We count stock by radio tag for clothing and sports chains, and walking the aisles with hand readers costs us too many staff hours.
We need a self-driving tower robot that goes round the shop, reads the tags and charges itself.

1. Reads passive UHF tags on both sides at once, from the floor to 4 m, in aisles up to 3 m wide.
2. At most 480 mm wide, 520 mm long and 2.05 m tall. Turns on the spot within a 600 mm circle.
3. At most 70 kg, as two people lift it into a van.
4. Drives at 0.75 m/s or more. Takes 6 % ramps, and 10 mm sills at low speed.
5. Runs 12 hours on a charge, then docks by itself. Our dock gives 29.2 V and 12 A through three contacts, 131, 150 and 169 mm above the floor, each meeting a face 40 x 10 mm. The middle one is a pilot: it must make last and break first, and without it the others must be dead.
6. Sees people at shin height over 270 degrees, and goods that jut out ahead.
7. Shoppers will touch it. It should stay upright under a steady level push of 80 N at 1.5 m. A 100 N hand on any forward-looking sensor, or on its cover, must break nothing.
8. A stop button works whatever the software does. The robot holds on a ramp without power, and staff can still push it away, even when it is off.
9. Battery, fuses and drive electrics can be changed with the tower in place. No cables outside.
10. 100 a year. A mid-priced machine: cost matters, but days out of service matter more. The maker is a sheet-metal and machining shop. There is money for small moulds and forming tools, none for tools the size of the body.

# The design

## What the aisle asks of the drive

I expect about 60 kg, and take 615 N (62.7 kg) for the load cases, with the centre of mass 528 mm up. A 6 % ramp pulls back with 37 N. Speeding up at 0.5 m/s² takes 31 N, and rolling about 12 N. That is 80 N, or 4 N m at each of two 200 mm wheels.

Driven wheels at one end are simple, but with the axle 100 mm from that end the far corners sweep a 750 mm circle. With the wheels in the middle and a castor pair at each end, the circle is about 510 mm.

## Six wheels on an uneven floor

Four castors and two fixed wheels don't all touch. With the front castors on a 10 mm sill, the axle line rises 10 × 204/352 = 5.8 mm and fixed tyres would hang. Sprung castors would leave the tower rocking on two wheels. So the castors are fixed and the driven wheels are sprung, 8 mm down and 12 mm up.

Each wheel's carriage slides on two 12 mm rods in long ball bushes. The springs are soft: 1.67 N/mm × 41 mm is 69 N each, 137 N a wheel, and 55 to 89 N each over the travel. With the drive units' own weight the tyres carry 357 N and the castors 258 N.

That split is a compromise. A front pair carrying 146 N needs 146 × tan 53° = 195 N to climb the sill on its 50 mm wheels. The tyres grip with 214 N at a friction of 0.6. More load on the tyres would help there, but would leave less on the castors to keep the tower from pitching.

Soft separate springs would also let the tower lean sideways onto castors only 202 mm apart. An 11.1 mm anti-roll bar joins the carriages, so both wheels rise freely together but a lean must twist it. That brings in the 350 mm track. I estimate its stress at 150 MPa when a tyre lifts, against 355 for S355.

## Wheel units that fit back to back

The bought unit is a 70 W motor with a 25:1 planetary gearbox, brake and encoder. It is 128 mm long, so two fit in line between the wheels. It gives 6 N m rated against the 4 needed. The peak of 12 N m gives 240 N at the floor, over the sill's 195. At 80 rpm the robot does 0.84 m/s.

The brake's 0.15 N m becomes 3.75 N m at the wheel, or 75 N for both: twice the ramp's pull. A turned housing holds two 6004 bearings, centred 162 and 180 mm from the robot's middle. The tyre runs at 175, between them, so the gearbox carries no weight. Housing, carriage and wheel are 6061, turned or milled; the axle is ground C45.

## Reading both sides through the walls

Close to a rack, 0.4 m away, a beam of ±35° covers ±280 mm. Two antennas a side, 784 mm apart, would leave gaps; four at 392 mm don't. They stand at 509 to 1685 mm. Raising the top one by the 220 mm of height still allowed would turn a 4 m tag at the side of a 3 m aisle only from 60° to 57° off its axis, and would lift weight. The robot stays at 1830 mm.

Each antenna is a 250 mm aluminium plane with two stacked copper patches, whose cut corners make the wave circular. Two four-port readers feed them. Metal sides would shield them, so each side is one flat sheet of 5 mm ABS, routed and unpainted. Front and rear are folded from 1.9 mm aluminium.

## A frame that doesn't lean on its covers

A box of covers would have to carry shear through the plastic sides. Instead, two 30 x 60 x 2.5 aluminium tubes stand on the deck, held by steel brackets and tied by four folded bulkheads. A 100 N push on the upper camera acts 1440 mm above the deck: 144 N m, about 500 N in each loaded M8 foot bolt and 12 MPa in the tubes.

The cameras' bracket is a folded 1.9 mm strip, 64 wide. As a cantilever it would see 16.4 N m and over 400 MPa. A stay at the top brings that to about 50 MPa. The same push on the lower camera, at mid-span, gives about 120, still under the sheet's yield of 190.

## Seeing 270 degrees under a tower

A scanner in the base's nose sees half a circle at best. Here it hangs upside down in a 45 mm slot between base and tower. The neck behind it is V-shaped; it and the side panels stay at least 16 mm behind the edge of its view. Two depth cameras look 15 and 55 degrees down.

## Power, dock and stop

29.2 V is full charge for eight LiFePO4 cells. Readers, computer, sensors and travel average 94 W by estimate, so a 25.6 V, 50 Ah pack gives 0.9 × 1280/94 = 12.3 hours. The middle charging bar sits 1 mm back, and a relay keeps the others dead until the pilot makes.

The stop button acts through a safety relay: a quick stop at 0.5 m/s², then after 1.8 s the drives' torque and the brakes' supply are cut. Castors lift at roughly 40 N m. A stop at 1 m/s² would give 62.7 × 0.528 = 33 N m on the level, but 53 N m down a 6 % ramp, and lift the rear castors. At 0.5 m/s² the ramp gives (31 + 37) × 0.528 = 36 N m. The price is a stopping path of 0.7 m, twice as long. A spring-return key switch lifts the brakes straight from the battery, so staff can push the robot when it is off.

## Making 100 a year

Laser and brake make the chassis of 3 mm S235. Its pieces plug together with tenons, which set the castor floors before welding. The deck is 4.8 mm aluminium. The scanner hood is printed in PETG, and the camera pod is formed from ABS over a small tool. Only the antennas' spacer is moulded, 16 to a robot. The long folded panels gather bend error, so they are located at the top and slotted below.

## Cables, assembly and service

The looms rise through the front wall, deck and neck, between the tubes, gripped by rubber combs. Motor leads hang in loops that follow the springing.

The chassis is welded and coated, then takes the sprung units, bar, castors, wheels and deck. The tower is built on the bench, lowered on two dowels and bolted. Rear panel, front panel, electrics, battery, noses and side panels follow. Four screws free the front nose and uncover fuses, drives and board. The battery slides out behind, once the rear nose and a strap are off.

## Check against the brief

1. Tags to 4 m on both sides: to be tested. The highest lie 60° off the top antenna's axis in a 3 m aisle, and further off in a narrower one. Tags near the floor: to be tested too, as close to a rack the lowest beam ends 509 − 280 = 229 mm up. If either escape, the end antennas must tilt toward them.
2. Size: met, 427 x 464 x 1830 mm. Turning circle: met, about 510 mm.
3. Mass: met, about 60 kg by estimate.
4. Speed: met, 0.84 m/s. Ramp: met, 80 N needed against 120 rated. Sill: to be tested; the grip has only a tenth in hand, so a slippery floor will stop it. The new base needs larger front wheels, which climb with less push.
5. 12 hours: to be tested, with 2 % in hand on an estimated draw. Ageing cells soon use that up, so the draw must fall or the pack grow. Dock contacts: met, 40 x 10 mm at 131, 150 and 169 mm, the pilot 1 mm back. Finding the dock by itself: to be tested.
6. 270 degrees at shin height: met, through the slot 322 to 367 mm above the floor. Jutting goods: to be tested.
7. 80 N at 1.5 m: missed. On a rigid base it would go over at 615 × 0.150 = 92 N m, or 61 N. With the springing I estimate 74 N m, or 49 N. Using all the permitted length gives 73 N at best, still short. A longer and wider base on omni wheels, which don't trail, with ballast up to 70 kg, must put each tipping edge more than 120/687 = 175 mm out after the lean. That also covers the stop button; layout, sills and running time have to be worked out again, and first of all whether wheels and covers then still turn within 600 mm. 100 N hand: missed at pod and cameras, where it makes 176 N m; strength to be tested there and on hood and scanner. The cameras' bracket holds by calculation, but a free-standing robot goes over first. The pod must come down to 1.1 m, for 110 N m, and its cameras must then look upward too.
8. Stop free of software: met on the level with the quick stop, 31 × 0.528 = 16 N m against roughly 40; to be tested down a ramp, where 36 N m stands against roughly 40. If the quick stop fails, the brakes close at speed and make 75 × 0.528 = 40 N m, with nothing in hand: the longer base must raise that limit. Holding on the ramp: met, 75 N against 37. Pushing when off: met, while the battery keeps its reserve. The stop button sits at 830 mm, yet a steady 100 N there is 83 N m and would tip the robot; only a short blow is safe, by estimate.
9. Service with the tower in place: met. No outside cables: met.
10. Tooling: met, only small tools. Cost: not costed. Days out of service: not estimated. Both have to be worked out before release.

The model that follows still has the small base and the high pod. Both hold up its release, and so does the stop, still untried down a ramp: until base and pod are changed and all three are tried, keep the robot away from shoppers.

design.py (build123d, millimetres) builds the pieces and their assembly, and ends with product, the parts list, where each made piece names the folder of its shop programs. Its other words: bodies: what moves as one, the first standing still; joins: how the copies of a body hold; joints: a tree, each at 0 in the pose drawn; stops: copies that meet at the end of a range; loops: pins that close a linkage; couples: gears, screws, belts and cables; rolls: how it runs on the floor; springs: their two ends; cables: drawn only; order: each copy with the way it comes from, and how far; show: about six seconds of the product at work; along: threaded on before the wire is fixed; yearly: how many are made in a year; spec: the ratings, loads, sizes and flows of such a product; drives: what moves each axis; unit: two parts of one bought reducer or screw. Part 1 of 4:

FILE: design.py
"""An RFID inventory tower robot on two driven wheels.

The origin lies on the floor under the middle of the wheel axis. The robot drives toward -y; its left is +x.
"""
import math

from build123d import *


# Sheet gauges, and the inside radii of their bends
FOIL, THIN, ALU, PLATE, HEAVY = 0.61, 1.52, 1.9, 3.04, 4.76
ALU_R, PLATE_R, HEAVY_R, FACET_R = 2, 3.2, 6, 10

# Screws and their holes, by thread
PITCH = {3: 0.5, 4: 0.7, 5: 0.8, 6: 1, 8: 1.25}
CLEAR = {3: 3.4, 4: 4.5, 5: 5.5, 6: 6.6, 8: 9, 10: 10.5}
CLINCH_HOLE, WELD_NUT_HOLE = {4: 5.4, 5: 6.4}, 10.5
LEAD_IN = 0.5  # chamfer on bores, spigots and shaft ends

# Outer body
HEIGHT, ROOF_Z = 1830, 1820
HALF_WIDTH, SIDE_T = 158, 5
INNER_X = HALF_WIDTH - SIDE_T
TOWER_Y, HALF_DEPTH, SIDE_LIP = -15, 158, 3  # the side panels stand proud of the folded faces
FRONT_Y, REAR_Y = TOWER_Y - HALF_DEPTH, TOWER_Y + HALF_DEPTH
SKIRT_Z, DECK_Z, SILL_Z = 52, 322, 367  # the castors' wheels swing under the skirt, more than 4 clear
MODULE = 392
WAISTS = [705 + k * MODULE for k in range(3)]
LEVELS = [WAISTS[0] + (k - 0.5) * MODULE for k in range(4)]  # middles of the four upright facets
WAIST_IN, WAIST_HALF = 38, 70
TOP_CORNER_R, KNEE_R, ROUTED_R = 18, 25, 3.5
ARCH_R, ARCH_Z = 105, 102  # it clears the tyre at full bump
NOSE_Y, NOSE_FLAT = 230, 77
FRONT_CORNER_Y = FRONT_Y - 6
REAR_CORNER_Y, TAIL_FLAT, TAIL_SKIRT_Z = REAR_Y + SIDE_LIP, 105, 56  # the rear castors swing under the rear nose
NOSE_RETURN = 36
DECK_CHAMFER = 2.5
NECK = [(28, -115), (INNER_X, -1), (INNER_X, 34)]  # half the plan of the wall behind the scan slot

# Screws of the covers
EDGE_SCREW = 17  # in from the folded faces
COVER_FLANGE, COVER_FLANGE_L = 30, 150
SIDE_SLOT = (9, 5)  # the side panels grow 1.4 each way from their second front screw, under the flanged heads
PANEL_SLOT = 9  # the folded panels are located at the top, and slots under the other heads take up 2.5 of their bends' error
FOOT_GAP, HOOD_GAP = 3.5, 3  # room for that error between rear panel and deck, and between front panel and hood
NOSE_SCREWS = [(-153, 92), (-153, 274), (128, 92)]  # y, z
SILL_SCREW, NECK_SCREW, TAIL_SCREW = (-146, 381), (14, 345), (REAR_Y - 11, 340)
FRONT_SCREW_X, FRONT_SCREW_Z = 139, 411
ROOF_SCREW_X, ROOF_SCREW_Y, ROOF_LAP = 90, 116, 42
TAIL_TOP_SCREW = (40, 214)  # x, y
VENT_L, VENT_W, VENT_PITCH, VENT_COUNT, VENT_Z = 100, 4, 10, 8, 140

# Charge port
PORT_W, PORT_H, PORT_R, PORT_Z, PORT_PROUD = 58, 70, 6, 150, 3
PORT_FLANGE_W, PORT_FLANGE_T, PORT_STUD_X, PORT_PLAY = 90, 7, 37, 0.8
CONTACT_L, CONTACT_W, CONTACT_T, CONTACT_PITCH, CONTACT_PROUD = 40, 10, 6, 19, 0.5
CONTACT_PLAY, CONTACT_THREAD, CONTACT_DRILL = 0.4, 7.5, 9.5  # in its seat, then depths
PILOT_SETBACK, POST_SEAT_D = 1, 14  # the middle bar meets the dock last and leaves it first
CONTACT_BACK = ALU + PORT_PROUD + CONTACT_PROUD - CONTACT_T
CONTACT_SEATS = [(CONTACT_PITCH, CONTACT_BACK), (0, CONTACT_BACK - PILOT_SETBACK), (-CONTACT_PITCH, CONTACT_BACK)]  # plus, pilot and minus: height, floor
POST_D, POST_L, POST_WASHER = 8, CONTACT_BACK - PILOT_SETBACK + PORT_FLANGE_T + 0.2, (12, 4.3, 1)  # the lug is clamped on the post, not on plastic

# Scanner and its hood
SCANNER_Y, SCANNER_TOP, SCANNER_BODY, SCANNER_BODY_H = -182, 399, 50, 32
SCANNER_HEAD, SCANNER_HEAD_H, SCANNER_HOLES = 42, 38, 40
HOOD_BACK, HOOD_FRONT, HOOD_PROUD, HOOD_H, HOOD_WALL, HOOD_R = 82, 50, 47, 73, 3, 3  # half widths, then sizes
HOOD_SCREW, HOOD_LUG_H, HOOD_HOOK_H = (68, -158), 10, 10
SCANNER_RISER_Y, SCANNER_FOOT_SCREW = -149, (15, -131)

# Camera pod: heights from its middle, depths from the front panel
POD_Z, POD_W, POD_H, POD_T, POD_CUT = 1734, 228, 138, 13, (39, 33)
POD_R, POD_DRAFT, POD_WALL = 5, 4, 2.5
POD_SKIRT, POD_GAP = 8, 0.3  # the skirt is trimmed off after forming, so short that the pod stands on its bosses
BEAK_FACE = [(52, 16), (85, -13), (52, -40)]  # half outline
BEAK_DEPTH, BEAK_LEAN, BEAK_TAPER = 27, 9.5, 27  # at the face's top edge; the slopes of face and flanks
BROW_FACE, BROW_TAPER, BROW_PROUD = [(58, -24), (58, 16.5)], 8, 4.7  # half outline, about the upper camera's axis
BULGE_ROOT = 34  # how far beak and brow run back into the plate
CAMERA_W, CAMERA_H, CAMERA_D, CAMERA_HOLES = 90, 25, 25, 45
CAMERAS = [(25, 28.4, 15), (21, -44, 55)]  # depth and height of the lens face, degrees down
CAMERA_WINDOW_W, CAMERA_WINDOWS = 93, [(27, 17), (-47.5, 11)]  # height of the middle, and how high, seen from the front
LENS_D, LENS_NOTCH, LENS_Z, LENS_DEPTH = 10, 13, -59, 20
POD_SCREW, POD_BOSS_D, INSERT_HOLE = (88, 41), 12, (4, 6)
POD_OPENING = (124, 124)  # in the front panel
LENS_BODY, LENS_HOLES = (30, 20, 6), 22
MAST_DEPTH, MAST_W, MAST_SCREW = -10, 64, (22, -143)  # the cameras' bracket
STAY_Z, STAY_SCREW, STAY_LAP = 1784, (12, -157), 9
TONGUE_X, TONGUE_W, TONGUE_L, TONGUE_PLAY = 72, 10, 5, 0.4  # the stay's tongues set the front panel, and with it the pod, to the cameras

# Wheel: x is measured from the robot's middle
AXLE_Z, TYRE_D, TYRE_W, TYRE_X = 100, 200, 40, 175
RIM_D, RIM_FACE_X, RIM_FLANGE = 150, 193, 4
DISC_D, DISC_FACE_X, DISC_R = 130, 201, 6
BOSS_D, BOSS_TOP_D, BOSS_FACE_X = 50, 34, 207
HUB_WASHER_D, HUB_WASHER_T = 24, 3
SEAT_D, WHEEL_BACK_X, HOLLOW_D, TYRE_SQUEEZE = 142, 161, 120, 1
RING_PCD, RING_SCREWS, RING_THREAD, RING_DRILL = 131, 6, 10, 13
WHEEL_BORE, WHEEL_KEY, WHEEL_KEY_L, KEY_IN_SHAFT, KEY_IN_HUB = 17, 5, 12, 3, 2.3  # DIN 6885

# Axle, bearings and carriage
BEARING_BORE, BEARING_D, BEARING_W, BEARING_LAND = 20, 42, 12, 27  # 6004
BEARING_SEAT, SPACER_D, SPACER_L = 20.01, 26, 6  # the seat is ground to k5
BEARING_XS = [156, 156 + BEARING_W + SPACER_L]
LIP_X = BEARING_XS[1] + BEARING_W
WEB_X = LIP_X + SPACER_L
AXLE_HEAD_X, AXLE_END_X = 142, BOSS_FACE_X - 0.5
WHEEL_KEY_X = WEB_X + 1 + WHEEL_KEY_L / 2
AXLE_BORE_L, AXLE_SLOT_L, AXLE_THREAD, AXLE_DRILL = 23, 13.5, 15, 19
CIRCLIP_D, CIRCLIP_T, CIRCLIP_GROOVE = 44.5, 1.75, 1.85  # DIN 472
HOUSING_D, HOUSING_FLANGE_D, HOUSING_FLANGE_T, HOUSING_PCD, HOUSING_LIP = 54, 80, 8, 68, 3.5
SPIGOT_D, SPIGOT_L, HEAD_ROOM_D, HEAD_ROOM_L, LIP_RELIEF_D = 56, 2, 50, 4.5, 36
CARRIAGE_X, CARRIAGE_L, CARRIAGE_H, CARRIAGE_T, CARRIAGE_R = 146, 140, 64, 32, 3
CARRIAGE_THREAD, CARRIAGE_DRILL, GEARBOX_ROOM_D, ROD_ROOM_D = 15, 19, 54, 14
GEARBOX_X, GEARBOX_D, GEARBOX_L, GEARBOX_PILOT, GEARBOX_PCD = 138, 52, 50, 32, 40
GEARBOX_SHAFT, GEARBOX_SHAFT_L, GEARBOX_KEY, GEARBOX_THREAD, GEAR_RATIO = 12, 24, 4, 12, 25
MOTOR_D, MOTOR_L, MOTOR_SHAFT, BRAKE_D, BRAKE_L, ENCODER_D, ENCODER_L = 64, 40, 6, 46, 25, 36, 13
BRAKE_Z = -GEARBOX_L - MOTOR_L
ENCODER_Z = BRAKE_Z - BRAKE_L

# Springing
BUMP, DROOP = 12, 8  # the tyres rise over a 10 mm sill with all castors down, and stay down while the castors cross it
ROD_D, ROD_L, ROD_X, ROD_Y = 12, 150, CARRIAGE_X - CARRIAGE_T / 2, 52  # its length is between the shoulders
ROD_SEAT, ROD_SPIGOT_L, ROD_THREAD, ROD_FLATS, ROD_WASHER = 9, 2.5, 20, 10, (18, 6.4, 1.6)  # the seats in pan and shelf are reamed in one jig
BUSH_D, BUSH_SEAT, BUSH_L = 21, 21.03, 57  # a press would pinch the balls: the bushes are set in retaining compound
LOWER_BUFFER_D, LOWER_BUFFER_H, UPPER_BUFFER_D, UPPER_BUFFER_H, BUFFER_BORE = 28, 12, 18, 4, 11.2
PAN_TOP = AXLE_Z - CARRIAGE_H / 2 - DROOP - LOWER_BUFFER_H
SHELF_Z = PAN_TOP + ROD_L
SPRING_Z = AXLE_Z + CARRIAGE_H / 2
SEAT_FLANGE_D, SEAT_FLANGE_T, SEAT_BORE, SEAT_TOP = 28, 3, 12.2, SHELF_Z - 4
SEAT_L = SEAT_TOP - SPRING_Z - BUMP - UPPER_BUFFER_H
CLIP_BORE, CLIP_D, CLIP_T, CLIP_MOUTH, CLIP_GROOVE = 10, 20, 1.2, 8.7, 1.25  # DIN 6799: it keeps seat and spring on the rod
SPRING_D, SPRING_WIRE, SPRING_COILS, SPRING_FREE = 25, 2, 8, 100  # long and soft, so that the tyres keep their grip over the whole travel
SPRING_L = SEAT_TOP - SEAT_FLANGE_T - SPRING_Z

# Anti-roll bar: it lets both wheels rise together, and sets a leaning tower on the tyres' wide track
BAR_D, BAR_PLAY, BAR_BEND_R, BAR_Y, BAR_LEVER, BAR_LEVER_X, BAR_END_X = 11.11, 0.09, 20, 140, 92, 62, 106
BAR_BLOCK, BAR_BLOCK_R, BAR_BLOCK_X, BAR_BLOCK_SCREWS = (44, 16), 2, 33, 28
BAR_FORK, BAR_FORK_R, BAR_FORK_LEAD, BAR_FORK_ROOM = (36, 48, 20), 3, 1, 1.5  # the bar's end slides 0.8 in its slot
BAR_FORK_SCREW, BAR_FORK_THREAD, BAR_FORK_DRILL = (36, 17), 12, 15  # y and z from the wheel's axis, then depths
BAR_END_Y, BAR_FORK_FLOOR = BAR_Y - BAR_LEVER, CARRIAGE_X - CARRIAGE_T - BAR_END_X - 0.5  # the forks' floors keep the bar in the middle
BAR_WINDOW, BAR_WINDOW_AT, PAN_LIP_Z = (56, 32), (80, 102), 75  # the levers pass the rear wall, over the pan's rear flange

CASTOR_X, FRONT_CASTOR_Y, REAR_CASTOR_Y, CASTOR_H, CASTOR_D, CASTOR_W, CASTOR_TRAIL = 101, 170, 182, 70, 50, 18, 22
CASTOR_HEAD, CASTOR_CUP, CASTOR_T, CASTOR_KING, CASTOR_HUB, CASTOR_AXLE, CASTOR_STEM_L = 36, 4, 2, 12, 22, 6, 15

# Chassis
CHEEK_X = INNER_X - ALU - PLATE  # inner face
CHEEK_YS, CHEEK_SLOT = (FRONT_Y + 2, REAR_Y - 2), HOUSING_FLANGE_D + 4
WALL_Y, WALL_TOP, WALL_FLANGE_Y, WALL_FLANGE_X = 85, DECK_Z - HEAVY, 52, 110
SHELF_TOP, SHELF_OPENING, AIR_OPENING = SHELF_Z + PLATE, (150, 120), (24, 64)
FLOOR_TOP, FLOOR_SIDE_Y, FRONT_FLOOR_CORNER, REAR_FLOOR_CORNER = CASTOR_H + PLATE, 146, (88, 218), (103, 225)
RIB_X, RIB_L, RIB_H, RIB_TOE = 114.5, 92, 105, 8
TENON, TENON_L, TENON_PLAY, TENON_RELIEF = 20, 2.5, 0.2, 1.2  # the weldment's pieces plug together
SHELF_TENON_X, FLOOR_TENON_Y, WALL_TENON_ZS, RIB_TENON_Z = 128, 118, (130, 270), 60
PAN_SCREWS, PAN_SLOT, PAN_PLAY = [(130, 90), (80, 90)], 8.5, 2  # x, z in the front wall; the rear flange stands clear
GROMMET_HOLE = 20
DECK_OPENING, DECK_OPENING_R = (52, 90), 8
NECK_TAB_SCREWS = [(0, -100), (-138, 20), (138, 20)]

# The battery lies over the motors and against the front wall, which sets the robot's weight over the wheels
BATTERY, BATTERY_Z, BATTERY_BOX = (180, 270, 114), 151, (40, 56, 34)  # its sockets sit in a box on the end that stays outside the rear wall
BATTERY_TOP, BAY_PLAY, BAY_SILL, BAY_R = BATTERY_Z + BATTERY[2], 2, 0.5, 3  # the window's sill lies just under the trough's floor
BAY_HALF = BATTERY[0] / 2 + BAY_PLAY
CLAW_X, CLAW_L, CLAW_H, CLAW_PLAY, CLAW_RAMP = 84, 30, 26, 0.5, 4
PACK_LEAD_Z, REAR_GROMMET_X, FRONT_GROMMET_X = 288, 128, 66
STRAP_H, STRAP_T, STRAP_HOOK, STRAP_SCREW_X, STRAP_SCREW_Z = 40, 1.9, 60, 112, 224
PAD, PAD_PITCH, STRAP_PAD, STRAP_SQUEEZE = (56, 20), 60, 6, 2  # foam under band and hook takes up the pack's tolerance
PACK_BACK = BATTERY[1] - WALL_Y
STRAP_Y = PACK_BACK + STRAP_PAD - STRAP_SQUEEZE  # inner face
STRAP_TOP = BATTERY_TOP + STRAP_PAD - STRAP_SQUEEZE + STRAP_T

# Board, fuses, drives and safety relay face forward on the front wall, behind the front nose and its four screws
BOARD, BOARD_T, BOARD_Z, STANDOFF_L, STANDOFF_D = (164, 120), 1.6, 195, 12, 4.2
BOARD_HOLES = [(x, y) for x in (-77, 0, 77) for y in (-55, 55)]
DRIVE, DRIVE_X, DRIVE_Z, DRIVE_HOLES, DRIVE_BASE = (56, 90, 28), 115, 257, 80, 3
SAFETY_RELAY, SAFETY_RELAY_Z, SAFETY_RELAY_HOLES, SAFETY_RELAY_LUG = (100, 22.5, 110), 114, 128, 3
LOOM_WINDOW, LOOM_WINDOW_R, LOOM_Z, MOTOR_GROMMET = (96, 32), 6, 284, (97, 125)

# Tower frame
UPRIGHT_X, UPRIGHT_W, UPRIGHT_D, UPRIGHT_L = 95, 30, 60, 1488
UPRIGHT_WALL, UPRIGHT_R, UPRIGHT_SCREW_Y = 2.5, 3, 15
RIVET_NUT = {4: (6, 7, 7.5, 4.5), 5: (7, 8, 8.5, 5.5), 6: (9, 10, 10, 6.5)}  # by thread: hole, countersunk head, length when set, threaded length
UPRIGHT_IN, UPRIGHT_OUT = UPRIGHT_X - UPRIGHT_W / 2, UPRIGHT_X + UPRIGHT_W / 2
FOOT_BOLT, DOWEL_D, DOWEL_TIGHT, DOWEL_SLOT = (48, 66), 6, 5.98, (8.5, 6.4)
LOCK_WASHER = (13.5, 8.7, 2.5)  # a wedge-locking pair; the bolts clamp bare and plated faces, no paint
BRACKET_H, BRACKET_HALF, BRACKET_SCREW_ZS = 145, 55, (40, 125)
BULKHEAD_LEVELS = [*LEVELS[:3], 1610]  # heights of their cover screws
TAB_H, TAB_W, TAB_SCREW, TAB_PLAY = 28, 28, 14, 0.3  # the front tabs locate, and the rear ones are drawn in by their screws
TAB_YS = {-1: -UPRIGHT_D / 2, 1: UPRIGHT_D / 2 + TAB_PLAY}
BULKHEAD_ZS = [z - TAB_SCREW for z in BULKHEAD_LEVELS]
BULKHEAD_FLANGE_W, REAR_SCREW_X = 170, 70
BULKHEAD_WINDOWS = [(140, -122, -40), (132, -24, 24), (140, 40, 104)]  # width, from y, to y
EQUIPMENT_PLATE, EQUIPMENT_SCREW_Z, VESA, VESA_THREAD = (216, 190), 75, 75, 9
COMPUTER, SWITCH, READER = (110, 150, 55), (100, 120, 30), (170, 150, 32)
HUB, HUB_Y, HUB_SCREW_X = (84, 24, 22), 121, 50

# Antennas
GROUND_PLANE, ANTENNA_SCREW_Z, FEED_OFFSET, FEED_SHANK, FEED_PIN = 250, 105, 48, 6.35, 2
MAIN_PATCH, UPPER_PATCH = (156, 24.5), (139, 17)  # side, and cut off two corners
PATCH_GAP, SPACER_ARM, SPACER_RIB, SPACER_HUB, SPACER_TURN = 12, 58, 3, 10, 45
PEG_AT, PEG_D, DRAFT = 50, 3, 1
AERIAL, AERIAL_HOLES, AERIAL_LUG = (36, 76, 16), 96, 2  # Wi-Fi: at the top waist, between two ground planes and right behind the plastic sides

# Rear controls
STOP_Z, STOP_HOLE, LEGEND_D, LEGEND_T = 830, 22.3, 60, 0.5  # so low that a blow on it doesn't upset the tower
RELEASE_Z, LAMP_Z, LAMP_L = 965, 1365, 30  # the brake release's key lies under the hand that pushes
KEY_BEZEL, KEY_LOCK_D, KEY_NOTCH, KEY_TURN = (30, 9), 19, (3.2, 12.95), 45  # the notch of IEC 60947-5-1: width, and reach from the middle
SONAR_X, SONAR_Z, SONAR_D, SONAR_L = 60, 390, 18, 45
CONTROL_Z, CONTROL_PITCH, BUTTON_HOLE, NUT_PANEL = 1225, 55, 19.2, 2
FAN_Z, FAN_S, FAN_T, FAN_HOLES, FAN_BORE, FAN_HUB = 572, 80, 25, 71.5, 76.4, 35

# Sockets, each in the coordinates of its unit
PLUG_L, FEED_JACK_L, LUG_L, LUG_T, STOP_DEEP, STOP_BLOCK_L, BUTTON_DEEP = 8, 12, 20, 0.8, 47, 38, 37
MOTOR_PLUG, BRAKE_PLUG, ENCODER_PLUG = (0, MOTOR_D / 2 + PLUG_L, -78), (0, BRAKE_D / 2 + PLUG_L, -104), (0, ENCODER_D / 2 + PLUG_L, -121)
BATTERY_PLUGS = {name: (BATTERY[0] / 2 + PLUG_L, y, PACK_LEAD_Z - BATTERY_Z) for name, y in (("battery", 116), ("battery bus", 90))}
DRIVE_PLUGS = {"drive": (0, -24, DRIVE[2]), "control": (0, -6, DRIVE[2]), "phases": (10, 22, DRIVE[2]), "encoder": (-10, 22, DRIVE[2])}
SAFETY_RELAY_PLUG, AERIAL_PLUG = (-SAFETY_RELAY[0] / 2 - PLUG_L, 0, 92), (-AERIAL[0] / 2 - PLUG_L, 0, AERIAL[2] / 2)
COMPUTER_PORTS = [(s * 47, COMPUTER[1] / 2 + PLUG_L, 44) for s in (1, -1)]  # Wi-Fi
COMPUTER_PLUGS = {name: (x, end * (COMPUTER[1] / 2 + PLUG_L), 27) for name, x, end in (("supply", -30, -1), ("bus", -10, -1), ("net", -12, 1), ("usb", 14, 1))}
SWITCH_PLUGS = {name: (x, end * (SWITCH[1] / 2 + PLUG_L), 15) for name, x, end in (
    ("supply", 20, -1), ("scanner", 40, -1), ("rear reader", -30, 1), ("service", -8, 1), ("computer", 12, 1), ("front reader", 30, 1))}
READER_PLUGS = {"net": (-30, -READER[1] / 2 - PLUG_L, 15), "supply": (-55, -READER[1] / 2 - PLUG_L, 15)}
READER_PORTS = [(x, end * (READER[1] / 2 + PLUG_L), 15) for x, end in ((63, -1), (45, -1), (45, 1), (63, 1))]  # lowest antenna first
HUB_PLUGS = [(x, 0, HUB[2] + PLUG_L) for x in range(-32, 33, 16)]
SCANNER_PLUG, CAMERA_PLUG = (SCANNER_BODY / 2 + 4, 0, -14), (38, 0, -CAMERA_D - PLUG_L)
BOARD_PLUG_H, CHARGE_PITCH, CHARGE_PEG, LUG_TURN = 9, 4, (4.1, -4.2), 45
BOARD_PLUGS = {  # no plug fits a socket that has another meaning
    "tower": (-24, 46), "panel": (26, 46), "battery": (60, 28), "battery bus": (61, 50), "charge": (58, -49), "safety relay": (-24, -50),
    "left drive": (76, 38), "right drive": (-76, 38), "left control": (76, 16), "right control": (-76, 16), "left brake": (74, -45), "right brake": (-74, -45),
}

# The loom rises between the uprights in two rows, and ends in two plugs
LANES = {  # x, y and diameter of each lead
    "computer": (-21, -16, 5), "computer bus": (-13, -16, 4), "hub": (-5, -16, 4), "usb": (3, -16, 4.5), "scanner": (12, -16, 4), "front reader": (21, -16, 4),
    "rear reader": (-21, 16, 4), "switch": (-14, 16, 4), "panel": (14, 16, 8),
}
TOWER_LEADS = ("rear reader", "computer", "switch", "computer bus", "hub", "scanner", "front reader")  # side by side in their plug
HARNESS_PITCH, ROW_ZS = 4.5, {-16: LOOM_Z + 8, 16: LOOM_Z - 7}  # the rear row passes under the front one
COMB, COMB_OPENING, COMB_T, COMB_GRIP = (64, 76), (52, 18), 3, 0.4
TRIM_T, TRIM_LAP = 1, 3

# The rear panel is wired on the bench. Its leads rise in clips, past the ends of the bulkheads' flanges, to one socket
PANEL_LANES = {  # column, layer from the panel, and diameter of each lead
    "stop": (0, 0, 5), "fan": (1, 0, 3), "left sonar": (2, 0, 4), "right sonar": (3, 0, 4),
    "lamp": (0, 1, 3), "release": (1, 1, 4), "reset": (2, 1, 3), "power": (3, 1, 3),
}
LANE_X, LANE_OFF, LANE_PITCH = 98, 6.5, 5  # the bundle's middle, and how far it stands off the panel
CABLE_CLIP, CABLE_CLIP_WALL, CABLE_CLIP_ZS = (24, 12.5, 14), 1.2, (450, 612, 798, 1010, 1190, 1266)
PANEL_SOCKET, PANEL_SOCKET_AT, PANEL_SOCKET_PROUD, PANEL_SOCKET_HOLE = (34, 12, 20), (76, 115, 1380), 7, (38.2, 12.3)
SOCKET_BRACKET, SOCKET_STUD_PITCH, SOCKET_STUD_Z = (60, 42, 32), 36, 1399
SERVICE_LOOP = (70, 1560)  # y, z: the lead to that socket lets the panel stand 300 off, and is unplugged there

LOW = (Align.CENTER, Align.CENTER, Align.MIN)
HIGH = (Align.CENTER, Align.CENTER, Align.MAX)
SIDES = (1, -1)
UP, DOWN = (0, 0, 1), (0, 0, -1)


def at(point, up=UP, along=None):
    """A place whose z points along up."""
    return Location(Plane(point, x_dir=along, z_dir=up))


def both(half):
    """A whole outline from its half at +x."""
    return [*half, *[(-x, y) for x, y in reversed(half)]]


def bent(points, t, r):
    """Section of bent sheet. The points run along one face and the metal lies to their left; r is the inside radius."""
    points = [Vector(p) for p in points]
    ways = [(b - a).normalized() for a, b in zip(points, points[1:])]
    lefts = [Vector(-way.Y, way.X) for way in ways]
    mitres = [lefts[0], *[(a + b) / (1 + a.dot(b)) for a, b in zip(lefts, lefts[1:])], lefts[-1]]
    far = [p + mitre * t for p, mitre in zip(points, mitres)]
    outside = [a.cross(b).Z > 0 for a, b in zip(ways, ways[1:])]
    with BuildSketch() as section:
        with BuildLine():
            FilletPolyline(points, radius=[r + t if o else r for o in outside])
            FilletPolyline(far, radius=[r if o else r + t for o in outside])
            Line(points[0], far[0])
            Line(points[-1], far[-1])
        make_face()
    return section.sketch


def add_flange(corner, out, rise, width, height, t=ALU, r=ALU_R):
    """Adds a square flange, with round-ended reliefs, to the piece being built. corner: the middle of its outer corner line."""
    face = Plane(corner, x_dir=out, z_dir=rise)
    with BuildSketch() as notch:
        Rectangle(2 * (r + t), width + 2 * t)
        with Locations((0, (width + t) / 2), (0, -(width + t) / 2)):
            SlotOverall(2 * (r + 2.5 * t), t)
    extrude(face * notch.sketch, t, dir=rise, mode=Mode.SUBTRACT)
    across = Plane(corner, x_dir=out, z_dir=Vector(out).cross(Vector(rise)))
    extrude(across * bent([(-r - 2 * t, 0), (0, 0), (0, height)], t, r), width / 2, both=True)


def add_holes(d, points, along, reach=6):
    """Adds holes through the one wall that each point lies on."""
    with Locations(*[at(p, along) for p in points]):
        Cylinder(d / 2, 2 * reach, mode=Mode.SUBTRACT)


def waisted(y, inward):
    """The corners (y, z) of a folded face, from the lowest waist up."""
    return [p for z in WAISTS for p in ((y, z - WAIST_HALF), (y + inward * WAIST_IN, z), (y, z + WAIST_HALF))]


def camera_plane(depth, height, tilt):
    """A depth camera's lens face in the pod's coordinates: z looks out."""
    return Plane((0, height, depth), x_dir=(1, 0, 0), z_dir=(0, -math.sin(math.radians(tilt)), math.cos(math.radians(tilt))))


FRONT_FLANGE_SCREWS = [(FRONT_Y + EDGE_SCREW, z) for z in LEVELS]
REAR_FLANGE_SCREWS = [*[(REAR_Y - EDGE_SCREW, z) for z in LEVELS], TAIL_SCREW]
SIDE_SCREWS = [*FRONT_FLANGE_SCREWS, *REAR_FLANGE_SCREWS, SILL_SCREW, NECK_SCREW, *NOSE_SCREWS]
FRONT_SCREWS = [(FRONT_SCREW_X, FRONT_SCREW_Z), (-FRONT_SCREW_X, FRONT_SCREW_Z), (0, BULKHEAD_LEVELS[2])]
REAR_SCREWS = [(s * REAR_SCREW_X, z) for z in BULKHEAD_LEVELS for s in SIDES]
POD_SCREWS = [(s * POD_SCREW[0], k * POD_SCREW[1]) for s in SIDES for k in SIDES]
SCANNER_SCREWS = [(s * SCANNER_HOLES / 2, k * SCANNER_HOLES / 2) for s in SIDES for k in SIDES]
DRIVE_SCREWS = [(s * DRIVE_X, DRIVE_Z + k * DRIVE_HOLES / 2) for s in SIDES for k in SIDES]
SAFETY_RELAY_SCREWS = both([(SAFETY_RELAY_HOLES / 2, SAFETY_RELAY_Z)])
ROD_PLACES = [(s * ROD_X, k * ROD_Y) for s in SIDES for k in SIDES]
FOOT_BOLTS = [(s * FOOT_BOLT[0], k * FOOT_BOLT[1]) for s in SIDES for k in SIDES]
BAR_SCREWS = [(s * BAR_BLOCK_X, BAR_Y + k * BAR_BLOCK_SCREWS / 2) for s in SIDES for k in SIDES]
BAR_FORK_SCREWS = [(s * BAR_FORK_SCREW[0], k * BAR_FORK_SCREW[1]) for s in SIDES for k in SIDES]  # on both sides, so one carriage serves left and right
SOCKET_STUDS = [(PANEL_SOCKET_AT[0] + s * SOCKET_STUD_PITCH / 2, SOCKET_STUD_Z) for s in SIDES]
DECK_OUTLINE = both([(NOSE_FLAT, -NOSE_Y), (INNER_X, FRONT_CORNER_Y), (INNER_X, REAR_CORNER_Y), (TAIL_FLAT, NOSE_Y)])


# ---------------------------------------------------------------- covers


def make_side_panel():
    """One flat radome from skirt to top, drawn lying: x along the robot, y up."""
    front, rear, datum = FRONT_Y - SIDE_LIP, REAR_Y + SIDE_LIP, FRONT_FLANGE_SCREWS[1]
    with BuildPart() as panel:
        with BuildSketch() as outline:
            Polygon((rear, SKIRT_Z), *waisted(rear, -1), (rear, HEIGHT), (front, HEIGHT), *waisted(front, 1)[::-1], (front, SKIRT_Z), align=None)
            fillet(outline.vertices().filter_by_position(Axis.Y, SILL_Z, ROOF_Z), KNEE_R)
            fillet(outline.vertices().group_by(Axis.Y)[-1], TOP_CORNER_R)
            with Locations((NECK[1][1], DECK_Z)):  # scan slot
                RectangleRounded(2 * HALF_DEPTH, SILL_Z - DECK_Z, ROUTED_R, align=(Align.MAX, Align.MIN), mode=Mode.SUBTRACT)
            SlotCenterToCenter(2 * ARCH_Z, 2 * ARCH_R, rotation=90, mode=Mode.SUBTRACT)  # wheel arch
            with Locations(datum):
                Circle(SIDE_SLOT[1] / 2, mode=Mode.SUBTRACT)
            with Locations(*[p for p in SIDE_SCREWS if p != datum]):
                SlotOverall(*SIDE_SLOT, rotation=90, mode=Mode.SUBTRACT)
        extrude(amount=SIDE_T)
    return panel.part


def make_front_panel():
    """The folded front, which turns over at the top as the roof."""
    with BuildPart() as panel:
        line = [(REAR_Y - FACET_R - 4, ROOF_Z), (FRONT_Y, ROOF_Z), *waisted(FRONT_Y, 1)[::-1], (FRONT_Y, SILL_Z)]
        extrude(Plane.YZ * bent(line, ALU, FACET_R), INNER_X, both=True)
        for s in SIDES:
            for z in LEVELS:
                add_flange((s * INNER_X, FRONT_Y, z), (s, 0, 0), (0, 1, 0), COVER_FLANGE_L, COVER_FLANGE)  # its reliefs nick the face
            add_holes(CLINCH_HOLE[4], [(s * INNER_X, y, z) for y, z in FRONT_FLANGE_SCREWS], (1, 0, 0))
        with BuildSketch(Plane.XZ.offset(-FRONT_Y)):
            with Locations((0, SILL_Z)):
                RectangleRounded(2 * HOOD_BACK + 2, 2 * (HOOD_H + HOOD_GAP), 1)
            with Locations((0, POD_Z - 5)):
                RectangleRounded(*POD_OPENING, 5)
            with Locations(*both([(TONGUE_X, STAY_Z + ALU / 2)])):
                Rectangle(TONGUE_W + TONGUE_PLAY, ALU + TONGUE_PLAY)
            with Locations(*FRONT_SCREWS):
                SlotOverall(PANEL_SLOT, CLEAR[4], rotation=90)
        extrude(amount=-ALU, mode=Mode.SUBTRACT)
        add_holes(CLEAR[3], [(x, FRONT_Y, POD_Z + z) for x, z in POD_SCREWS], (0, 1, 0))
        with BuildSketch(Plane.XY.offset(ROOF_Z)):
            with Locations(*both([(ROOF_SCREW_X, ROOF_SCREW_Y)])):
                SlotOverall(PANEL_SLOT, CLEAR[4], rotation=90)
        extrude(amount=-ALU, mode=Mode.SUBTRACT)
    return panel.part


def make_rear_panel():
    """The folded back. Its controls, lamp"""
    top, foot = ROOF_Z - ALU, DECK_Z + FOOT_GAP
    with BuildPart() as panel:
        line = [(REAR_Y, foot), *waisted(REAR_Y, -1), (REAR_Y, top), (REAR_Y - ROOF_LAP, top)]
        extrude(Plane.YZ * bent(line, ALU, FACET_R), INNER_X, both=True)
        for s in SIDES:
            for z in LEVELS:
                add_flange((s * INNER_X, REAR_Y, z), (s, 0, 0), (0, -1, 0), COVER_FLANGE_L, COVER_FLANGE)
            add_flange((s * INNER_X, REAR_Y, TAIL_SCREW[1]), (s, 0, 0), (0, -1, 0), 2 * (TAIL_SCREW[1] - foot), COVER_FLANGE)
            add_holes(CLINCH_HOLE[4], [(s * INNER_X, y, z) for y, z in REAR_FLANGE_SCREWS], (1, 0, 0))
        with BuildSketch(Plane.XZ.offset(-REAR_Y)):
            with Locations(*REAR_SCREWS[-2:]):
                Circle(CLEAR[4] / 2)
            with Locations(*REAR_SCREWS[:-2]):
                SlotOverall(PANEL_SLOT, CLEAR[4], rotation=90)
            with Locations((0, STOP_Z), (0, RELEASE_Z), (0, LAMP_Z), (-CONTROL_PITCH, CONTROL_Z)):
                Circle(STOP_HOLE / 2)
            with Locations((0, RELEASE_Z)):
                Rectangle(*KEY_NOTCH, align=(Align.CENTER, Align.MIN))
            with Locations((0, CONTROL_Z), (CONTROL_PITCH, CONTROL_Z)):
                Circle(BUTTON_HOLE / 2)
            with Locations(*SOCKET_STUDS):
                Circle(2)  # flush studs M4
            with Locations(*both([(SONAR_X, SONAR_Z)])):
                Circle((SONAR_D + 0.3) / 2)
            with Locations((0, FAN_Z)):
                with GridLocations(FAN_HOLES, FAN_HOLES, 2, 2):
                    Circle(CLEAR[5] / 2)
            for row in range(-32, 33, 8):
                with Locations((0, FAN_Z + row)):
                    SlotOverall(round(2 * math.sqrt((FAN_BORE / 2 - 1) ** 2 - row**2)), 5)
        extrude(amount=ALU, mode=Mode.SUBTRACT)
        add_holes(CLINCH_HOLE[4], [(s * ROOF_SCREW_X, ROOF_SCREW_Y, top) for s in SIDES], (0, 0, 1))
    return panel.part


def make_front_nose():
    with BuildPart() as nose:
        plan = both([(INNER_X, FRONT_CORNER_Y + NOSE_RETURN + 4), (INNER_X, FRONT_CORNER_Y), (NOSE_FLAT, -NOSE_Y)])[::-1]
        extrude(Plane.XY.offset(SKIRT_Z) * bent(plan, ALU, ALU_R), WALL_TOP - SKIRT_Z, dir=(0, 0, 1))
        with BuildSketch(Plane.XZ.offset(NOSE_Y)):
            with Locations((0, PORT_Z)):
                RectangleRounded(PORT_W + PORT_PLAY, PORT_H + PORT_PLAY, PORT_R + PORT_PLAY / 2)
                with GridLocations(2 * PORT_STUD_X, 0, 2, 1):
                    Circle(2)  # flush studs M4
        extrude(amount=-ALU, mode=Mode.SUBTRACT)
        add_holes(CLEAR[4], [(s * INNER_X, y, z) for s in SIDES for y, z in NOSE_SCREWS[:2]], (1, 0, 0))
    return nose.part


def make_rear_nose():
    """The battery door and air inlet"""
    with BuildPart() as nose:
        plan = both([(INNER_X, REAR_CORNER_Y - NOSE_RETURN), (INNER_X, REAR_CORNER_Y), (TAIL_FLAT, NOSE_Y)])
        extrude(Plane.XY.offset(TAIL_SKIRT_Z) * bent(plan, ALU, ALU_R), WALL_TOP - TAIL_SKIRT_Z, dir=(0, 0, 1))
        add_flange((0, NOSE_Y, WALL_TOP), (0, 0, 1), (0, -1, 0), 110, TAB_H)
        with BuildSketch(Plane.XZ.offset(-NOSE_Y)):
            with Locations((0, VENT_Z)), GridLocations(0, VENT_PITCH, 1, VENT_COUNT):
                SlotOverall(VENT_L, VENT_W)
        extrude(amount=ALU, mode=Mode.SUBTRACT)
        add_holes(CLINCH_HOLE[4], [(x, y, WALL_TOP) for x, y in both([TAIL_TOP_SCREW])], (0, 0, 1))
        add_holes(CLEAR[4], [(s * INNER_X, *NOSE_SCREWS[2]) for s in SIDES], (1, 0, 0))
    return nose.part


def make_deck():
    with BuildPart() as deck:
        with BuildSketch():
            Polygon(*DECK_OUTLINE, align=None)
        extrude(amount=HEAVY)
        chamfer(deck.edges().group_by(Axis.Z)[-1].filter_by(Axis.Y, reverse=True), DECK_CHAMFER)
        with BuildSketch():
            RectangleRounded(*DECK_OPENING, DECK_OPENING_R)
            with Locations(*FOOT_BOLTS):
                Circle(CLEAR[8] / 2)
            with Locations(*both([(FOOT_BOLT[0], 0)])):
                Circle(DOWEL_TIGHT / 2)
            with Locations(*both([TAIL_TOP_SCREW])):
                Circle(CLEAR[4] / 2)
            with Locations(*NECK_TAB_SCREWS):
                Circle(2)  # tapped M4
        extrude(amount=HEAVY, mode=Mode.SUBTRACT)
    return deck.part


def make_neck_wall():
    """Closes the scan slot, and leaves the scanner 270 degrees."""
    with BuildPart() as wall:
        extrude(Plane.XY.offset(DECK_Z) * bent(both(NECK[::-1])[::-1], ALU, ALU_R), SILL_Z - DECK_Z, dir=(0, 0, 1))
        add_flange((0, NECK[0][1], DECK_Z), (0, 0, -1), (0, 1, 0), 30, TAB_H)
        for s in SIDES:
            add_flange((s * INNER_X, NECK_TAB_SCREWS[1][1], DECK_Z), (0, 0, -1), (-s, 0, 0), 2 * (NECK[2][1] - NECK_TAB_SCREWS[1][1]), TAB_H)
        add_holes(CLEAR[4], [(x, y, DECK_Z) for x, y in NECK_TAB_SCREWS], (0, 0, 1))
        add_holes(CLINCH_HOLE[4], [(s * INNER_X, *NECK_SCREW) for s in SIDES], (1, 0, 0))
    return wall.part


def make_tower_floor():
    front, back = FRONT_Y + ALU, -UPRIGHT_D / 2
    notch, inner, outer = SCANNER_BODY / 2 + 3, UPRIGHT_X - TAB_W / 2, UPRIGHT_X + TAB_W / 2 + ALU
    with BuildPart() as floor:
        with BuildSketch(Plane.XY.offset(SILL_Z)):
            half = [(notch, SCANNER_Y + notch), (notch, front), (147, front), (147, front + 8), (INNER_X, front + 8), (INNER_X, 20),
                    (outer, 20), (outer, back), (inner, back), (inner, -58), (50, -86)]
            Polygon(*both(half), align=None)
        extrude(amount=ALU)
        for s in SIDES:
            add_flange((s * 136, front, SILL_Z), (0, -1, 0), (0, 0, 1), 22, FRONT_SCREW_Z + 10 - SILL_Z)
            add_flange((s * INNER_X, SILL_SCREW[0], SILL_Z), (s, 0, 0), (0, 0, 1), 2 * (SILL_SCREW[0] - front - 8), TAB_H)
            add_flange((s * UPRIGHT_X, back, SILL_Z), (0, 1, 0), (0, 0, 1), TAB_W, TAB_H)
            add_holes(CLINCH_HOLE[4], [(s * FRONT_SCREW_X, front, FRONT_SCREW_Z)], (0, 1, 0))
            add_holes(CLINCH_HOLE[4], [(s * INNER_X, *SILL_SCREW)], (1, 0, 0))
            add_holes(CLEAR[5], [(s * UPRIGHT_X, back, SILL_Z + TAB_SCREW)], (0, 1, 0))
        add_holes(CLINCH_HOLE[4], [(x, y, SILL_Z) for x, y in both([HOOD_SCREW, SCANNER_FOOT_SCREW])], (0, 0, 1))
    return floor.part


def make_scanner_hood():
    """Its origin lies at the sill, in the front panel's face."""
    inside, lug_y = 5, HOOD_SCREW[1] - FRONT_Y
    with BuildPart() as hood:
        with BuildSketch() as plan:
            Polygon(*both([(HOOD_FRONT, -HOOD_PROUD), (HOOD_BACK, 0), (HOOD_BACK, inside)]), align=None)
            fillet(plan.vertices().group_by(Axis.Y)[0], 2 * HOOD_R)
        extrude(amount=HOOD_H)
        fillet(hood.edges().group_by(Axis.Z)[-1].filter_by_position(Axis.Y, -HOOD_PROUD - 1, 0), HOOD_R)
        with BuildSketch(Plane.XY.offset(HOOD_WALL)):
            Polygon(*both([(HOOD_FRONT - 1.6, HOOD_WALL - HOOD_PROUD), (HOOD_BACK - HOOD_WALL, 1), (HOOD_BACK - HOOD_WALL, inside)]), align=None)
        extrude(amount=HOOD_H - 2 * HOOD_WALL, mode=Mode.SUBTRACT)
        with BuildSketch(Plane.XY.offset(ALU)):  # lugs on the tower floor
            with Locations(*both([(HOOD_SCREW[0], lug_y / 2 + 1)])):
                RectangleRounded(2 * (HOOD_BACK - HOOD_SCREW[0]) - 4, lug_y + 14 - 4, 3)
            with Locations(*both([(HOOD_SCREW[0], lug_y)])):
                Circle(CLEAR[4] / 2, mode=Mode.SUBTRACT)
        extrude(amount=HOOD_LUG_H - ALU)
        with Locations((0, inside, HOOD_H)):  # hooks behind the front panel
            Box(2 * HOOD_BACK, inside - ALU - 0.5, HOOD_HOOK_H, align=(Align.CENTER, Align.MAX, Align.MIN))
        with Locations((0, ALU - 0.3, 0)):  # rebate for the floor's edge
            Box(2 * HOOD_BACK, inside, ALU, align=(Align.CENTER, Align.MIN, Align.MIN), mode=Mode.SUBTRACT)
        with Locations((0, SCANNER_Y - FRONT_Y - SCANNER_BODY / 2 - 1, 0)):  # it slides on past the scanner
            Box(SCANNER_BODY + 2, SCANNER_BODY, HOOD_WALL, align=(Align.CENTER, Align.MIN, Align.MIN), mode=Mode.SUBTRACT)
    return hood.part


def bulge(plane, half_outline, root, taper, inset):
    """A frustum with rounded edges that widens behind its face, all of it set in by so much."""
    slope = math.radians(taper)
    with BuildPart() as frustum:
        for depth in (inset, root):
            with BuildSketch(plane.offset(-depth)):
                Polygon(*both(half_outline), align=None)
                offset(amount=depth * math.tan(slope) - inset / math.cos(slope), kind=Kind.INTERSECTION)
        loft(ruled=True)
        fillet(frustum.edges() - frustum.faces().sort_by(Axis(plane.origin, plane.z_dir))[0].edges(), POD_R - inset)
    return frustum.part


def pod_form(inset):
    """An eight-sided plate with a brow over the upper camera and a beak over the lower. Inset by the wall, it is the forming tool."""
    half_w, half_h, lean, top = POD_W / 2, POD_H / 2, math.radians(BEAK_LEAN), BEAK_FACE[0][1]
    plate = [(half_w - POD_CUT[0], -half_h), (half_w, POD_CUT[1] - half_h), (half_w, half_h - POD_CUT[1]), (half_w - POD_CUT[0], half_h)]
    beak = Plane((0, top, BEAK_DEPTH), x_dir=(1, 0, 0), z_dir=(0, math.sin(lean), math.cos(lean)))
    with BuildPart() as form:
        add(bulge(Plane.XY.offset(POD_T), plate, POD_T + POD_SKIRT, POD_DRAFT, inset))
        add(bulge(beak, [(x, y - top) for x, y in BEAK_FACE[::-1]], BULGE_ROOT, BEAK_TAPER, inset))
        add(bulge(camera_plane(*CAMERAS[0]).offset(BROW_PROUD), BROW_FACE, BULGE_ROOT, BROW_TAPER, inset))
    return form.part


def pod_windows():
    with BuildSketch() as windows:
        for height, size in CAMERA_WINDOWS:
            with Locations((0, height)):
                RectangleRounded(CAMERA_WINDOW_W, size, 2.5)
        SlotCenterPoint((0, LENS_Z + 3), (0, LENS_Z), LENS_NOTCH)  # notch for the colour camera's lens
    return windows.sketch


def make_camera_pod():
    """A formed shell. z looks forward, y is up."""
    with BuildPart() as pod:
        add(pod_form(0))
        add(pod_form(POD_WALL), mode=Mode.SUBTRACT)
        split(bisect_by=Plane.XY.offset(POD_GAP))
        extrude(pod_windows(), 2 * BEAK_DEPTH, mode=Mode.SUBTRACT)
    return pod.part


def make_pod_boss():
    """Bonded inside the pod, for a heat-set insert M3"""
    with BuildPart() as boss:
        Cylinder(POD_BOSS_D / 2, POD_T - POD_WALL, align=LOW)
        Cylinder(INSERT_HOLE[0] / 2, INSERT_HOLE[1], align=LOW, mode=Mode.SUBTRACT)
    return boss.part


def make_port_block():
    """Carries the three charging contacts. z looks forward from the inner face of the nose."""
    face = ALU + PORT_PROUD
    with BuildPart() as block:
        with BuildSketch():
            RectangleRounded(PORT_FLANGE_W, PORT_H + 8, PORT_R)
        extrude(amount=-PORT_FLANGE_T)
        with BuildSketch():
            RectangleRounded(PORT_W, PORT_H, PORT_R)
        extrude(amount=face)
        for y, floor in CONTACT_SEATS:
            with BuildSketch(Plane.XY.offset(floor)), Locations((0, y)):
                SlotOverall(CONTACT_L + CONTACT_PLAY, CONTACT_W + CONTACT_PLAY)
            extrude(amount=face - floor, mode=Mode.SUBTRACT)
        with Locations((0, 0, -PORT_FLANGE_T)), GridLocations(0, 2 * CONTACT_PITCH, 1, 2):  # the outer bars' washers lie further in
            Cylinder(POST_SEAT_D / 2, PILOT_SETBACK, align=LOW, mode=Mode.SUBTRACT)
        with GridLocations(0, CONTACT_PITCH, 1, 3):
            Hole((POST_D + CONTACT_PLAY) / 2)
        with GridLocations(2 * PORT_STUD_X, 0, 2, 1):
            Hole(CLEAR[4] / 2)
    return block.part


def make_charge_contact():
    """Copper, under nickel and a hard gold-copper plate that doesn't tarnish."""
    with BuildPart() as contact:
        with BuildSketch():
            SlotOverall(CONTACT_L, CONTACT_W)
        extrude(amount=CONTACT_T)
        Cylinder(POST_D / 2, POST_L, align=HIGH)
        with Locations((0, 0, -POST_L)):
            Cylinder(2, CONTACT_THREAD, align=LOW, mode=Mode.SUBTRACT)  # tapped M4
            Cylinder((4 - PITCH[4]) / 2, CONTACT_DRILL, align=LOW, mode=Mode.SUBTRACT)
    return contact.part

# ---------------------------------------------------------------- wheel


def make_wheel():
    """z runs outward from the inner face of the web."""
    back, rim, disc, boss = (x - WEB_X for x in (WHEEL_BACK_X, RIM_FACE_X, DISC_FACE_X, BOSS_FACE_X))
    bore = WHEEL_BORE / 2
    with BuildPart() as wheel:
        with BuildSketch(Plane.XZ) as section:
            Polygon((bore, LEAD_IN), (bore + LEAD_IN, 0), (HOLLOW_D / 2, 0), (HOLLOW_D / 2, back), (SEAT_D / 2 - 1, back), (SEAT_D / 2, back + 1),
                    (SEAT_D / 2, rim - RIM_FLANGE), (RIM_D / 2, rim - RIM_FLANGE), (RIM_D / 2, rim - LEAD_IN), (RIM_D / 2 - LEAD_IN, rim),
                    (DISC_D / 2, rim), (DISC_D / 2, disc), (BOSS_D / 2, disc), (BOSS_D / 2, disc + 2), (BOSS_TOP_D / 2, boss), (bore, boss), align=None)
            fillet(section.vertices().sort_by_distance((DISC_D / 2, disc, 0))[0], DISC_R)
        revolve(axis=Axis.Z)
        with Locations((0, 0, boss)):
            Box(bore + KEY_IN_HUB, WHEEL_KEY, boss, align=(Align.MIN, Align.CENTER, Align.MAX), mode=Mode.SUBTRACT)
        with Locations((0, 0, back)), PolarLocations(RING_PCD / 2, RING_SCREWS):
            Cylinder(2, RING_THREAD, align=LOW, mode=Mode.SUBTRACT)  # tapped M4
            Cylinder((4 - PITCH[4]) / 2, RING_DRILL, align=LOW, mode=Mode.SUBTRACT)
    return wheel.part


def make_tyre():
    """A solid tyre, drawn free: it is stretched onto the rim, and its beads are squeezed between the rim's flange and the tyre ring."""
    half, crown, bore = TYRE_W / 2, TYRE_D / 2, SEAT_D / 2 - TYRE_SQUEEZE
    inner, outer = WHEEL_BACK_X - TYRE_X - TYRE_SQUEEZE, RIM_FACE_X - RIM_FLANGE - TYRE_X + TYRE_SQUEEZE
    shoulder = RIM_D / 2 + 0.3
    with BuildPart() as tyre:
        with BuildSketch(Plane.XZ):
            with BuildLine():
                Polyline((shoulder, 1 - half), (shoulder, inner), (bore, inner), (bore, outer), (shoulder, outer), (shoulder, half - 1))
                ThreePointArc((shoulder, half - 1), (crown, 0), (shoulder, 1 - half))
            make_face()
        revolve(axis=Axis.Z)
    return tyre.part


def make_hub_washer():
    with BuildPart() as washer:
        Cylinder(HUB_WASHER_D / 2, HUB_WASHER_T, align=LOW)
        chamfer(washer.edges().sort_by(Axis.Z)[-1], 1)
        Hole(CLEAR[6] / 2)
    return washer.part


def make_tyre_ring():
    """Draws the tyre's beads against the rim's flange"""
    with BuildPart() as ring:
        with BuildSketch():
            Circle(RIM_D / 2)
            Circle(HOLLOW_D / 2 - 2, mode=Mode.SUBTRACT)
            with PolarLocations(RING_PCD / 2, RING_SCREWS):
                Circle(CLEAR[4] / 2, mode=Mode.SUBTRACT)
        extrude(amount=PLATE)
    return ring.part


# ---------------------------------------------------------------- drive unit


def make_axle():
    """z runs outward from its head, which takes the gearbox's keyed shaft."""
    shoulder, step, end = (x - AXLE_HEAD_X for x in (BEARING_XS[0], WEB_X - 0.5, AXLE_END_X))
    head, seat, hub, bore = SPACER_D / 2, BEARING_SEAT / 2, (WHEEL_BORE - 0.03) / 2, GEARBOX_SHAFT / 2
    with BuildPart() as axle:
        with BuildSketch(Plane.XZ):
            Polygon((0, AXLE_BORE_L), (bore, AXLE_BORE_L), (bore, LEAD_IN), (bore + LEAD_IN, 0), (head - LEAD_IN, 0), (head, LEAD_IN), (head, shoulder),
                    (seat, shoulder), (seat, step - LEAD_IN), (seat - LEAD_IN, step), (hub, step), (hub, end - LEAD_IN), (hub - LEAD_IN, end), (0, end), align=None)
        revolve(axis=Axis.Z)
        with Locations((0, 0, end)):
            Cylinder(3, AXLE_THREAD, align=HIGH, mode=Mode.SUBTRACT)  # tapped M6
            Cylinder((6 - PITCH[6]) / 2, AXLE_DRILL, align=HIGH, mode=Mode.SUBTRACT)
        with BuildSketch(Plane.YZ.offset(bore - 1)):  # open slot for the gearbox's key
            SlotOverall(2 * AXLE_SLOT_L, GEARBOX_KEY, rotation=90)
        extrude(amount=head, mode=Mode.SUBTRACT)
        with BuildSketch(Plane.YZ.offset(WHEEL_BORE / 2 - KEY_IN_SHAFT)):
            with Locations((0, WHEEL_KEY_X - AXLE_HEAD_X)):
                SlotOverall(WHEEL_KEY_L, WHEEL_KEY, rotation=90)
        extrude(amount=WHEEL_KEY, mode=Mode.SUBTRACT)
    return axle.part


def make_axle_spacer():
    """Bears on inner rings only. The outer one runs in the housing's lip as a gap seal."""
    with BuildPart() as spacer:
        Cylinder(SPACER_D / 2, SPACER_L, align=LOW)
        Hole((BEARING_BORE + 0.1) / 2)
        chamfer(spacer.edges().group_by(Axis.Z)[-1], 0.3)
    return spacer.part


def make_bearing_housing():
    """z runs outward from the face that bolts to the carriage."""
    first, lip = BEARING_XS[0] - CARRIAGE_X, LIP_X - CARRIAGE_X
    end, spigot, bore, groove = lip + HOUSING_LIP, 0.3 - SPIGOT_L, BEARING_D / 2, first - CIRCLIP_GROOVE
    pilot, flange, barrel, seal = (SPIGOT_D - 0.04) / 2, HOUSING_FLANGE_D / 2, HOUSING_D / 2, SPACER_D / 2 + 0.5
    with BuildPart() as housing:
        with BuildSketch(Plane.XZ):
            Polygon((HEAD_ROOM_D / 2, spigot), (pilot - LEAD_IN, spigot), (pilot, spigot + LEAD_IN), (pilot, 0), (flange, 0), (flange, HOUSING_FLANGE_T - LEAD_IN),
                    (flange - LEAD_IN, HOUSING_FLANGE_T), (barrel, HOUSING_FLANGE_T), (barrel, end - 1), (barrel - 1, end), (seal, end), (seal, lip + 1),
                    (LIP_RELIEF_D / 2, lip + 1), (LIP_RELIEF_D / 2, lip), (bore, lip), (bore, first), (CIRCLIP_D / 2, first), (CIRCLIP_D / 2, groove),
                    (bore, groove), (bore, HEAD_ROOM_L + LEAD_IN), (bore + LEAD_IN, HEAD_ROOM_L), (HEAD_ROOM_D / 2, HEAD_ROOM_L), align=None)
        revolve(axis=Axis.Z)
        with PolarLocations(HOUSING_PCD / 2, 4, 45):
            Hole(CLEAR[5] / 2)
    return housing.part


def make_carriage():
    """Slides on the two rods; the gearbox sits in its back, the bearing housing on its face. z runs outward from that face, y up."""
    floor, under = GEARBOX_X - CARRIAGE_X, Plane((0, -CARRIAGE_H / 2, ROD_X - CARRIAGE_X), x_dir=(1, 0, 0), z_dir=(0, 1, 0))
    with BuildPart() as carriage:
        with BuildSketch():
            RectangleRounded(CARRIAGE_L, CARRIAGE_H, CARRIAGE_R)
        extrude(amount=-CARRIAGE_T)
        Cylinder(SPIGOT_D / 2, SPIGOT_L, align=HIGH, mode=Mode.SUBTRACT)
        Cone(SPIGOT_D / 2, SPIGOT_D / 2 + LEAD_IN, LEAD_IN, align=HIGH, mode=Mode.SUBTRACT)
        Hole(GEARBOX_PILOT / 2)
        with Locations((0, 0, floor)):
            Cylinder(GEARBOX_ROOM_D / 2, CARRIAGE_T, align=HIGH, mode=Mode.SUBTRACT)
        with Locations((0, 0, floor)):
            Cone(GEARBOX_PILOT / 2 + LEAD_IN, GEARBOX_PILOT / 2, LEAD_IN, align=LOW, mode=Mode.SUBTRACT)
        with PolarLocations(GEARBOX_PCD / 2, 4):
            Hole(CLEAR[5] / 2)
        with PolarLocations(HOUSING_PCD / 2, 4, 45):
            Cylinder(2.5, CARRIAGE_THREAD, align=HIGH, mode=Mode.SUBTRACT)  # tapped M5
            Cylinder((5 - PITCH[5]) / 2, CARRIAGE_DRILL, align=HIGH, mode=Mode.SUBTRACT)
        with Locations(under), GridLocations(2 * ROD_Y, 0, 2, 1):
            Cylinder(BUSH_SEAT / 2, BUSH_L, align=LOW, mode=Mode.SUBTRACT)
            Cone(BUSH_SEAT / 2 + LEAD_IN, BUSH_SEAT / 2, LEAD_IN, align=LOW, mode=Mode.SUBTRACT)
            Cylinder(ROD_ROOM_D / 2, CARRIAGE_H, align=LOW, mode=Mode.SUBTRACT)
        with Locations((0, 0, -CARRIAGE_T)), Locations(*BAR_FORK_SCREWS):
            Cylinder(2.5, BAR_FORK_THREAD, align=LOW, mode=Mode.SUBTRACT)  # tapped M5
            Cylinder((5 - PITCH[5]) / 2, BAR_FORK_DRILL, align=LOW, mode=Mode.SUBTRACT)
    return carriage.part


def make_wheel_spring():
    """The envelope of the coil spring, as fitted. Two press each wheel down with 137 N; they are sorted into sets within 3 %."""
    with BuildPart() as spring:
        Cylinder(SPRING_D / 2, SPRING_L, align=LOW)
        Hole(SPRING_D / 2 - SPRING_WIRE)
    return spring.part


def make_spring_seat():
    """Guides the spring, and backs the upper buffer. z runs down from its flange."""
    with BuildPart() as seat:
        Cylinder(SEAT_FLANGE_D / 2, SEAT_FLANGE_T, align=LOW)
        Cylinder(UPPER_BUFFER_D / 2, SEAT_L, align=LOW)
        chamfer(seat.edges().sort_by(Axis.Z)[-1], LEAD_IN)
        Hole(SEAT_BORE / 2)
    return seat.part


def buffer(d, height):
    with BuildPart() as ring:
        Cylinder(d / 2, height, align=LOW)
        Hole(BUFFER_BORE / 2)  # it grips the rod
    return ring.part


def make_lower_buffer():
    return buffer(LOWER_BUFFER_D, LOWER_BUFFER_H)


def make_upper_buffer():
    return buffer(UPPER_BUFFER_D, UPPER_BUFFER_H)


def make_anti_roll_bar():
    """It turns about x. Its levers reach forward, and their ends turn out into the carriages' forks."""
    with BuildPart() as bar:
        with BuildLine() as path:
            FilletPolyline(*both([(BAR_END_X, -BAR_LEVER), (BAR_LEVER_X, -BAR_LEVER), (BAR_LEVER_X, 0)]), radius=BAR_BEND_R)
        with BuildSketch(Plane((BAR_END_X, -BAR_LEVER, 0), z_dir=(1, 0, 0))):
            Circle(BAR_D / 2)
        sweep(path=path.wire())
        chamfer([edge for face in bar.faces().filter_by(GeomType.PLANE) for edge in face.edges()], LEAD_IN)
    return bar.part


def make_bar_block():
    """Half of a split bearing for the anti-roll bar, which lies along y in its top face."""
    with BuildPart() as block:
        with BuildSketch():
            RectangleRounded(*BAR_BLOCK, BAR_BLOCK_R)
            with GridLocations(BAR_BLOCK_SCREWS, 0, 2, 1):
                Circle(CLEAR[5] / 2, mode=Mode.SUBTRACT)
        extrude(amount=FLOOR_TOP - AXLE_Z)
        Cylinder((BAR_D + BAR_PLAY) / 2, BAR_BLOCK[1], rotation=(90, 0, 0), mode=Mode.SUBTRACT)
    return block.part


def make_bar_fork():
    """Takes one end of the anti-roll bar, at its origin, in a slot that opens toward +x."""
    (length, height, thickness), half = BAR_FORK, (BAR_D + BAR_PLAY) / 2
    with BuildPart() as fork:
        with BuildSketch():
            RectangleRounded(length, height, BAR_FORK_R)
            with Locations((BAR_FORK_SCREW[0] - BAR_END_Y, 0)), GridLocations(0, 2 * BAR_FORK_SCREW[1], 1, 2):
                Circle(CLEAR[5] / 2, mode=Mode.SUBTRACT)
        extrude(amount=thickness)
        with BuildSketch(Plane.XY.offset(BAR_FORK_FLOOR)):
            SlotCenterPoint((length / 2, 0), (-BAR_FORK_ROOM, 0), 2 * half)
            with Locations((length / 2, 0)):  # lead-in
                RegularPolygon(half + BAR_FORK_LEAD, 4)
        extrude(amount=thickness, mode=Mode.SUBTRACT)
    return fork.part


# ---------------------------------------------------------------- chassis


def mortise():
    """The slot for a tenon, lying along x, with a relief in each corner."""
    size = (TENON + TENON_PLAY, PLATE + TENON_PLAY)
    with BuildSketch() as slot:
        Rectangle(*size)
        with GridLocations(*size, 2, 2):
            Circle(TENON_RELIEF / 2)
    return slot.sketch
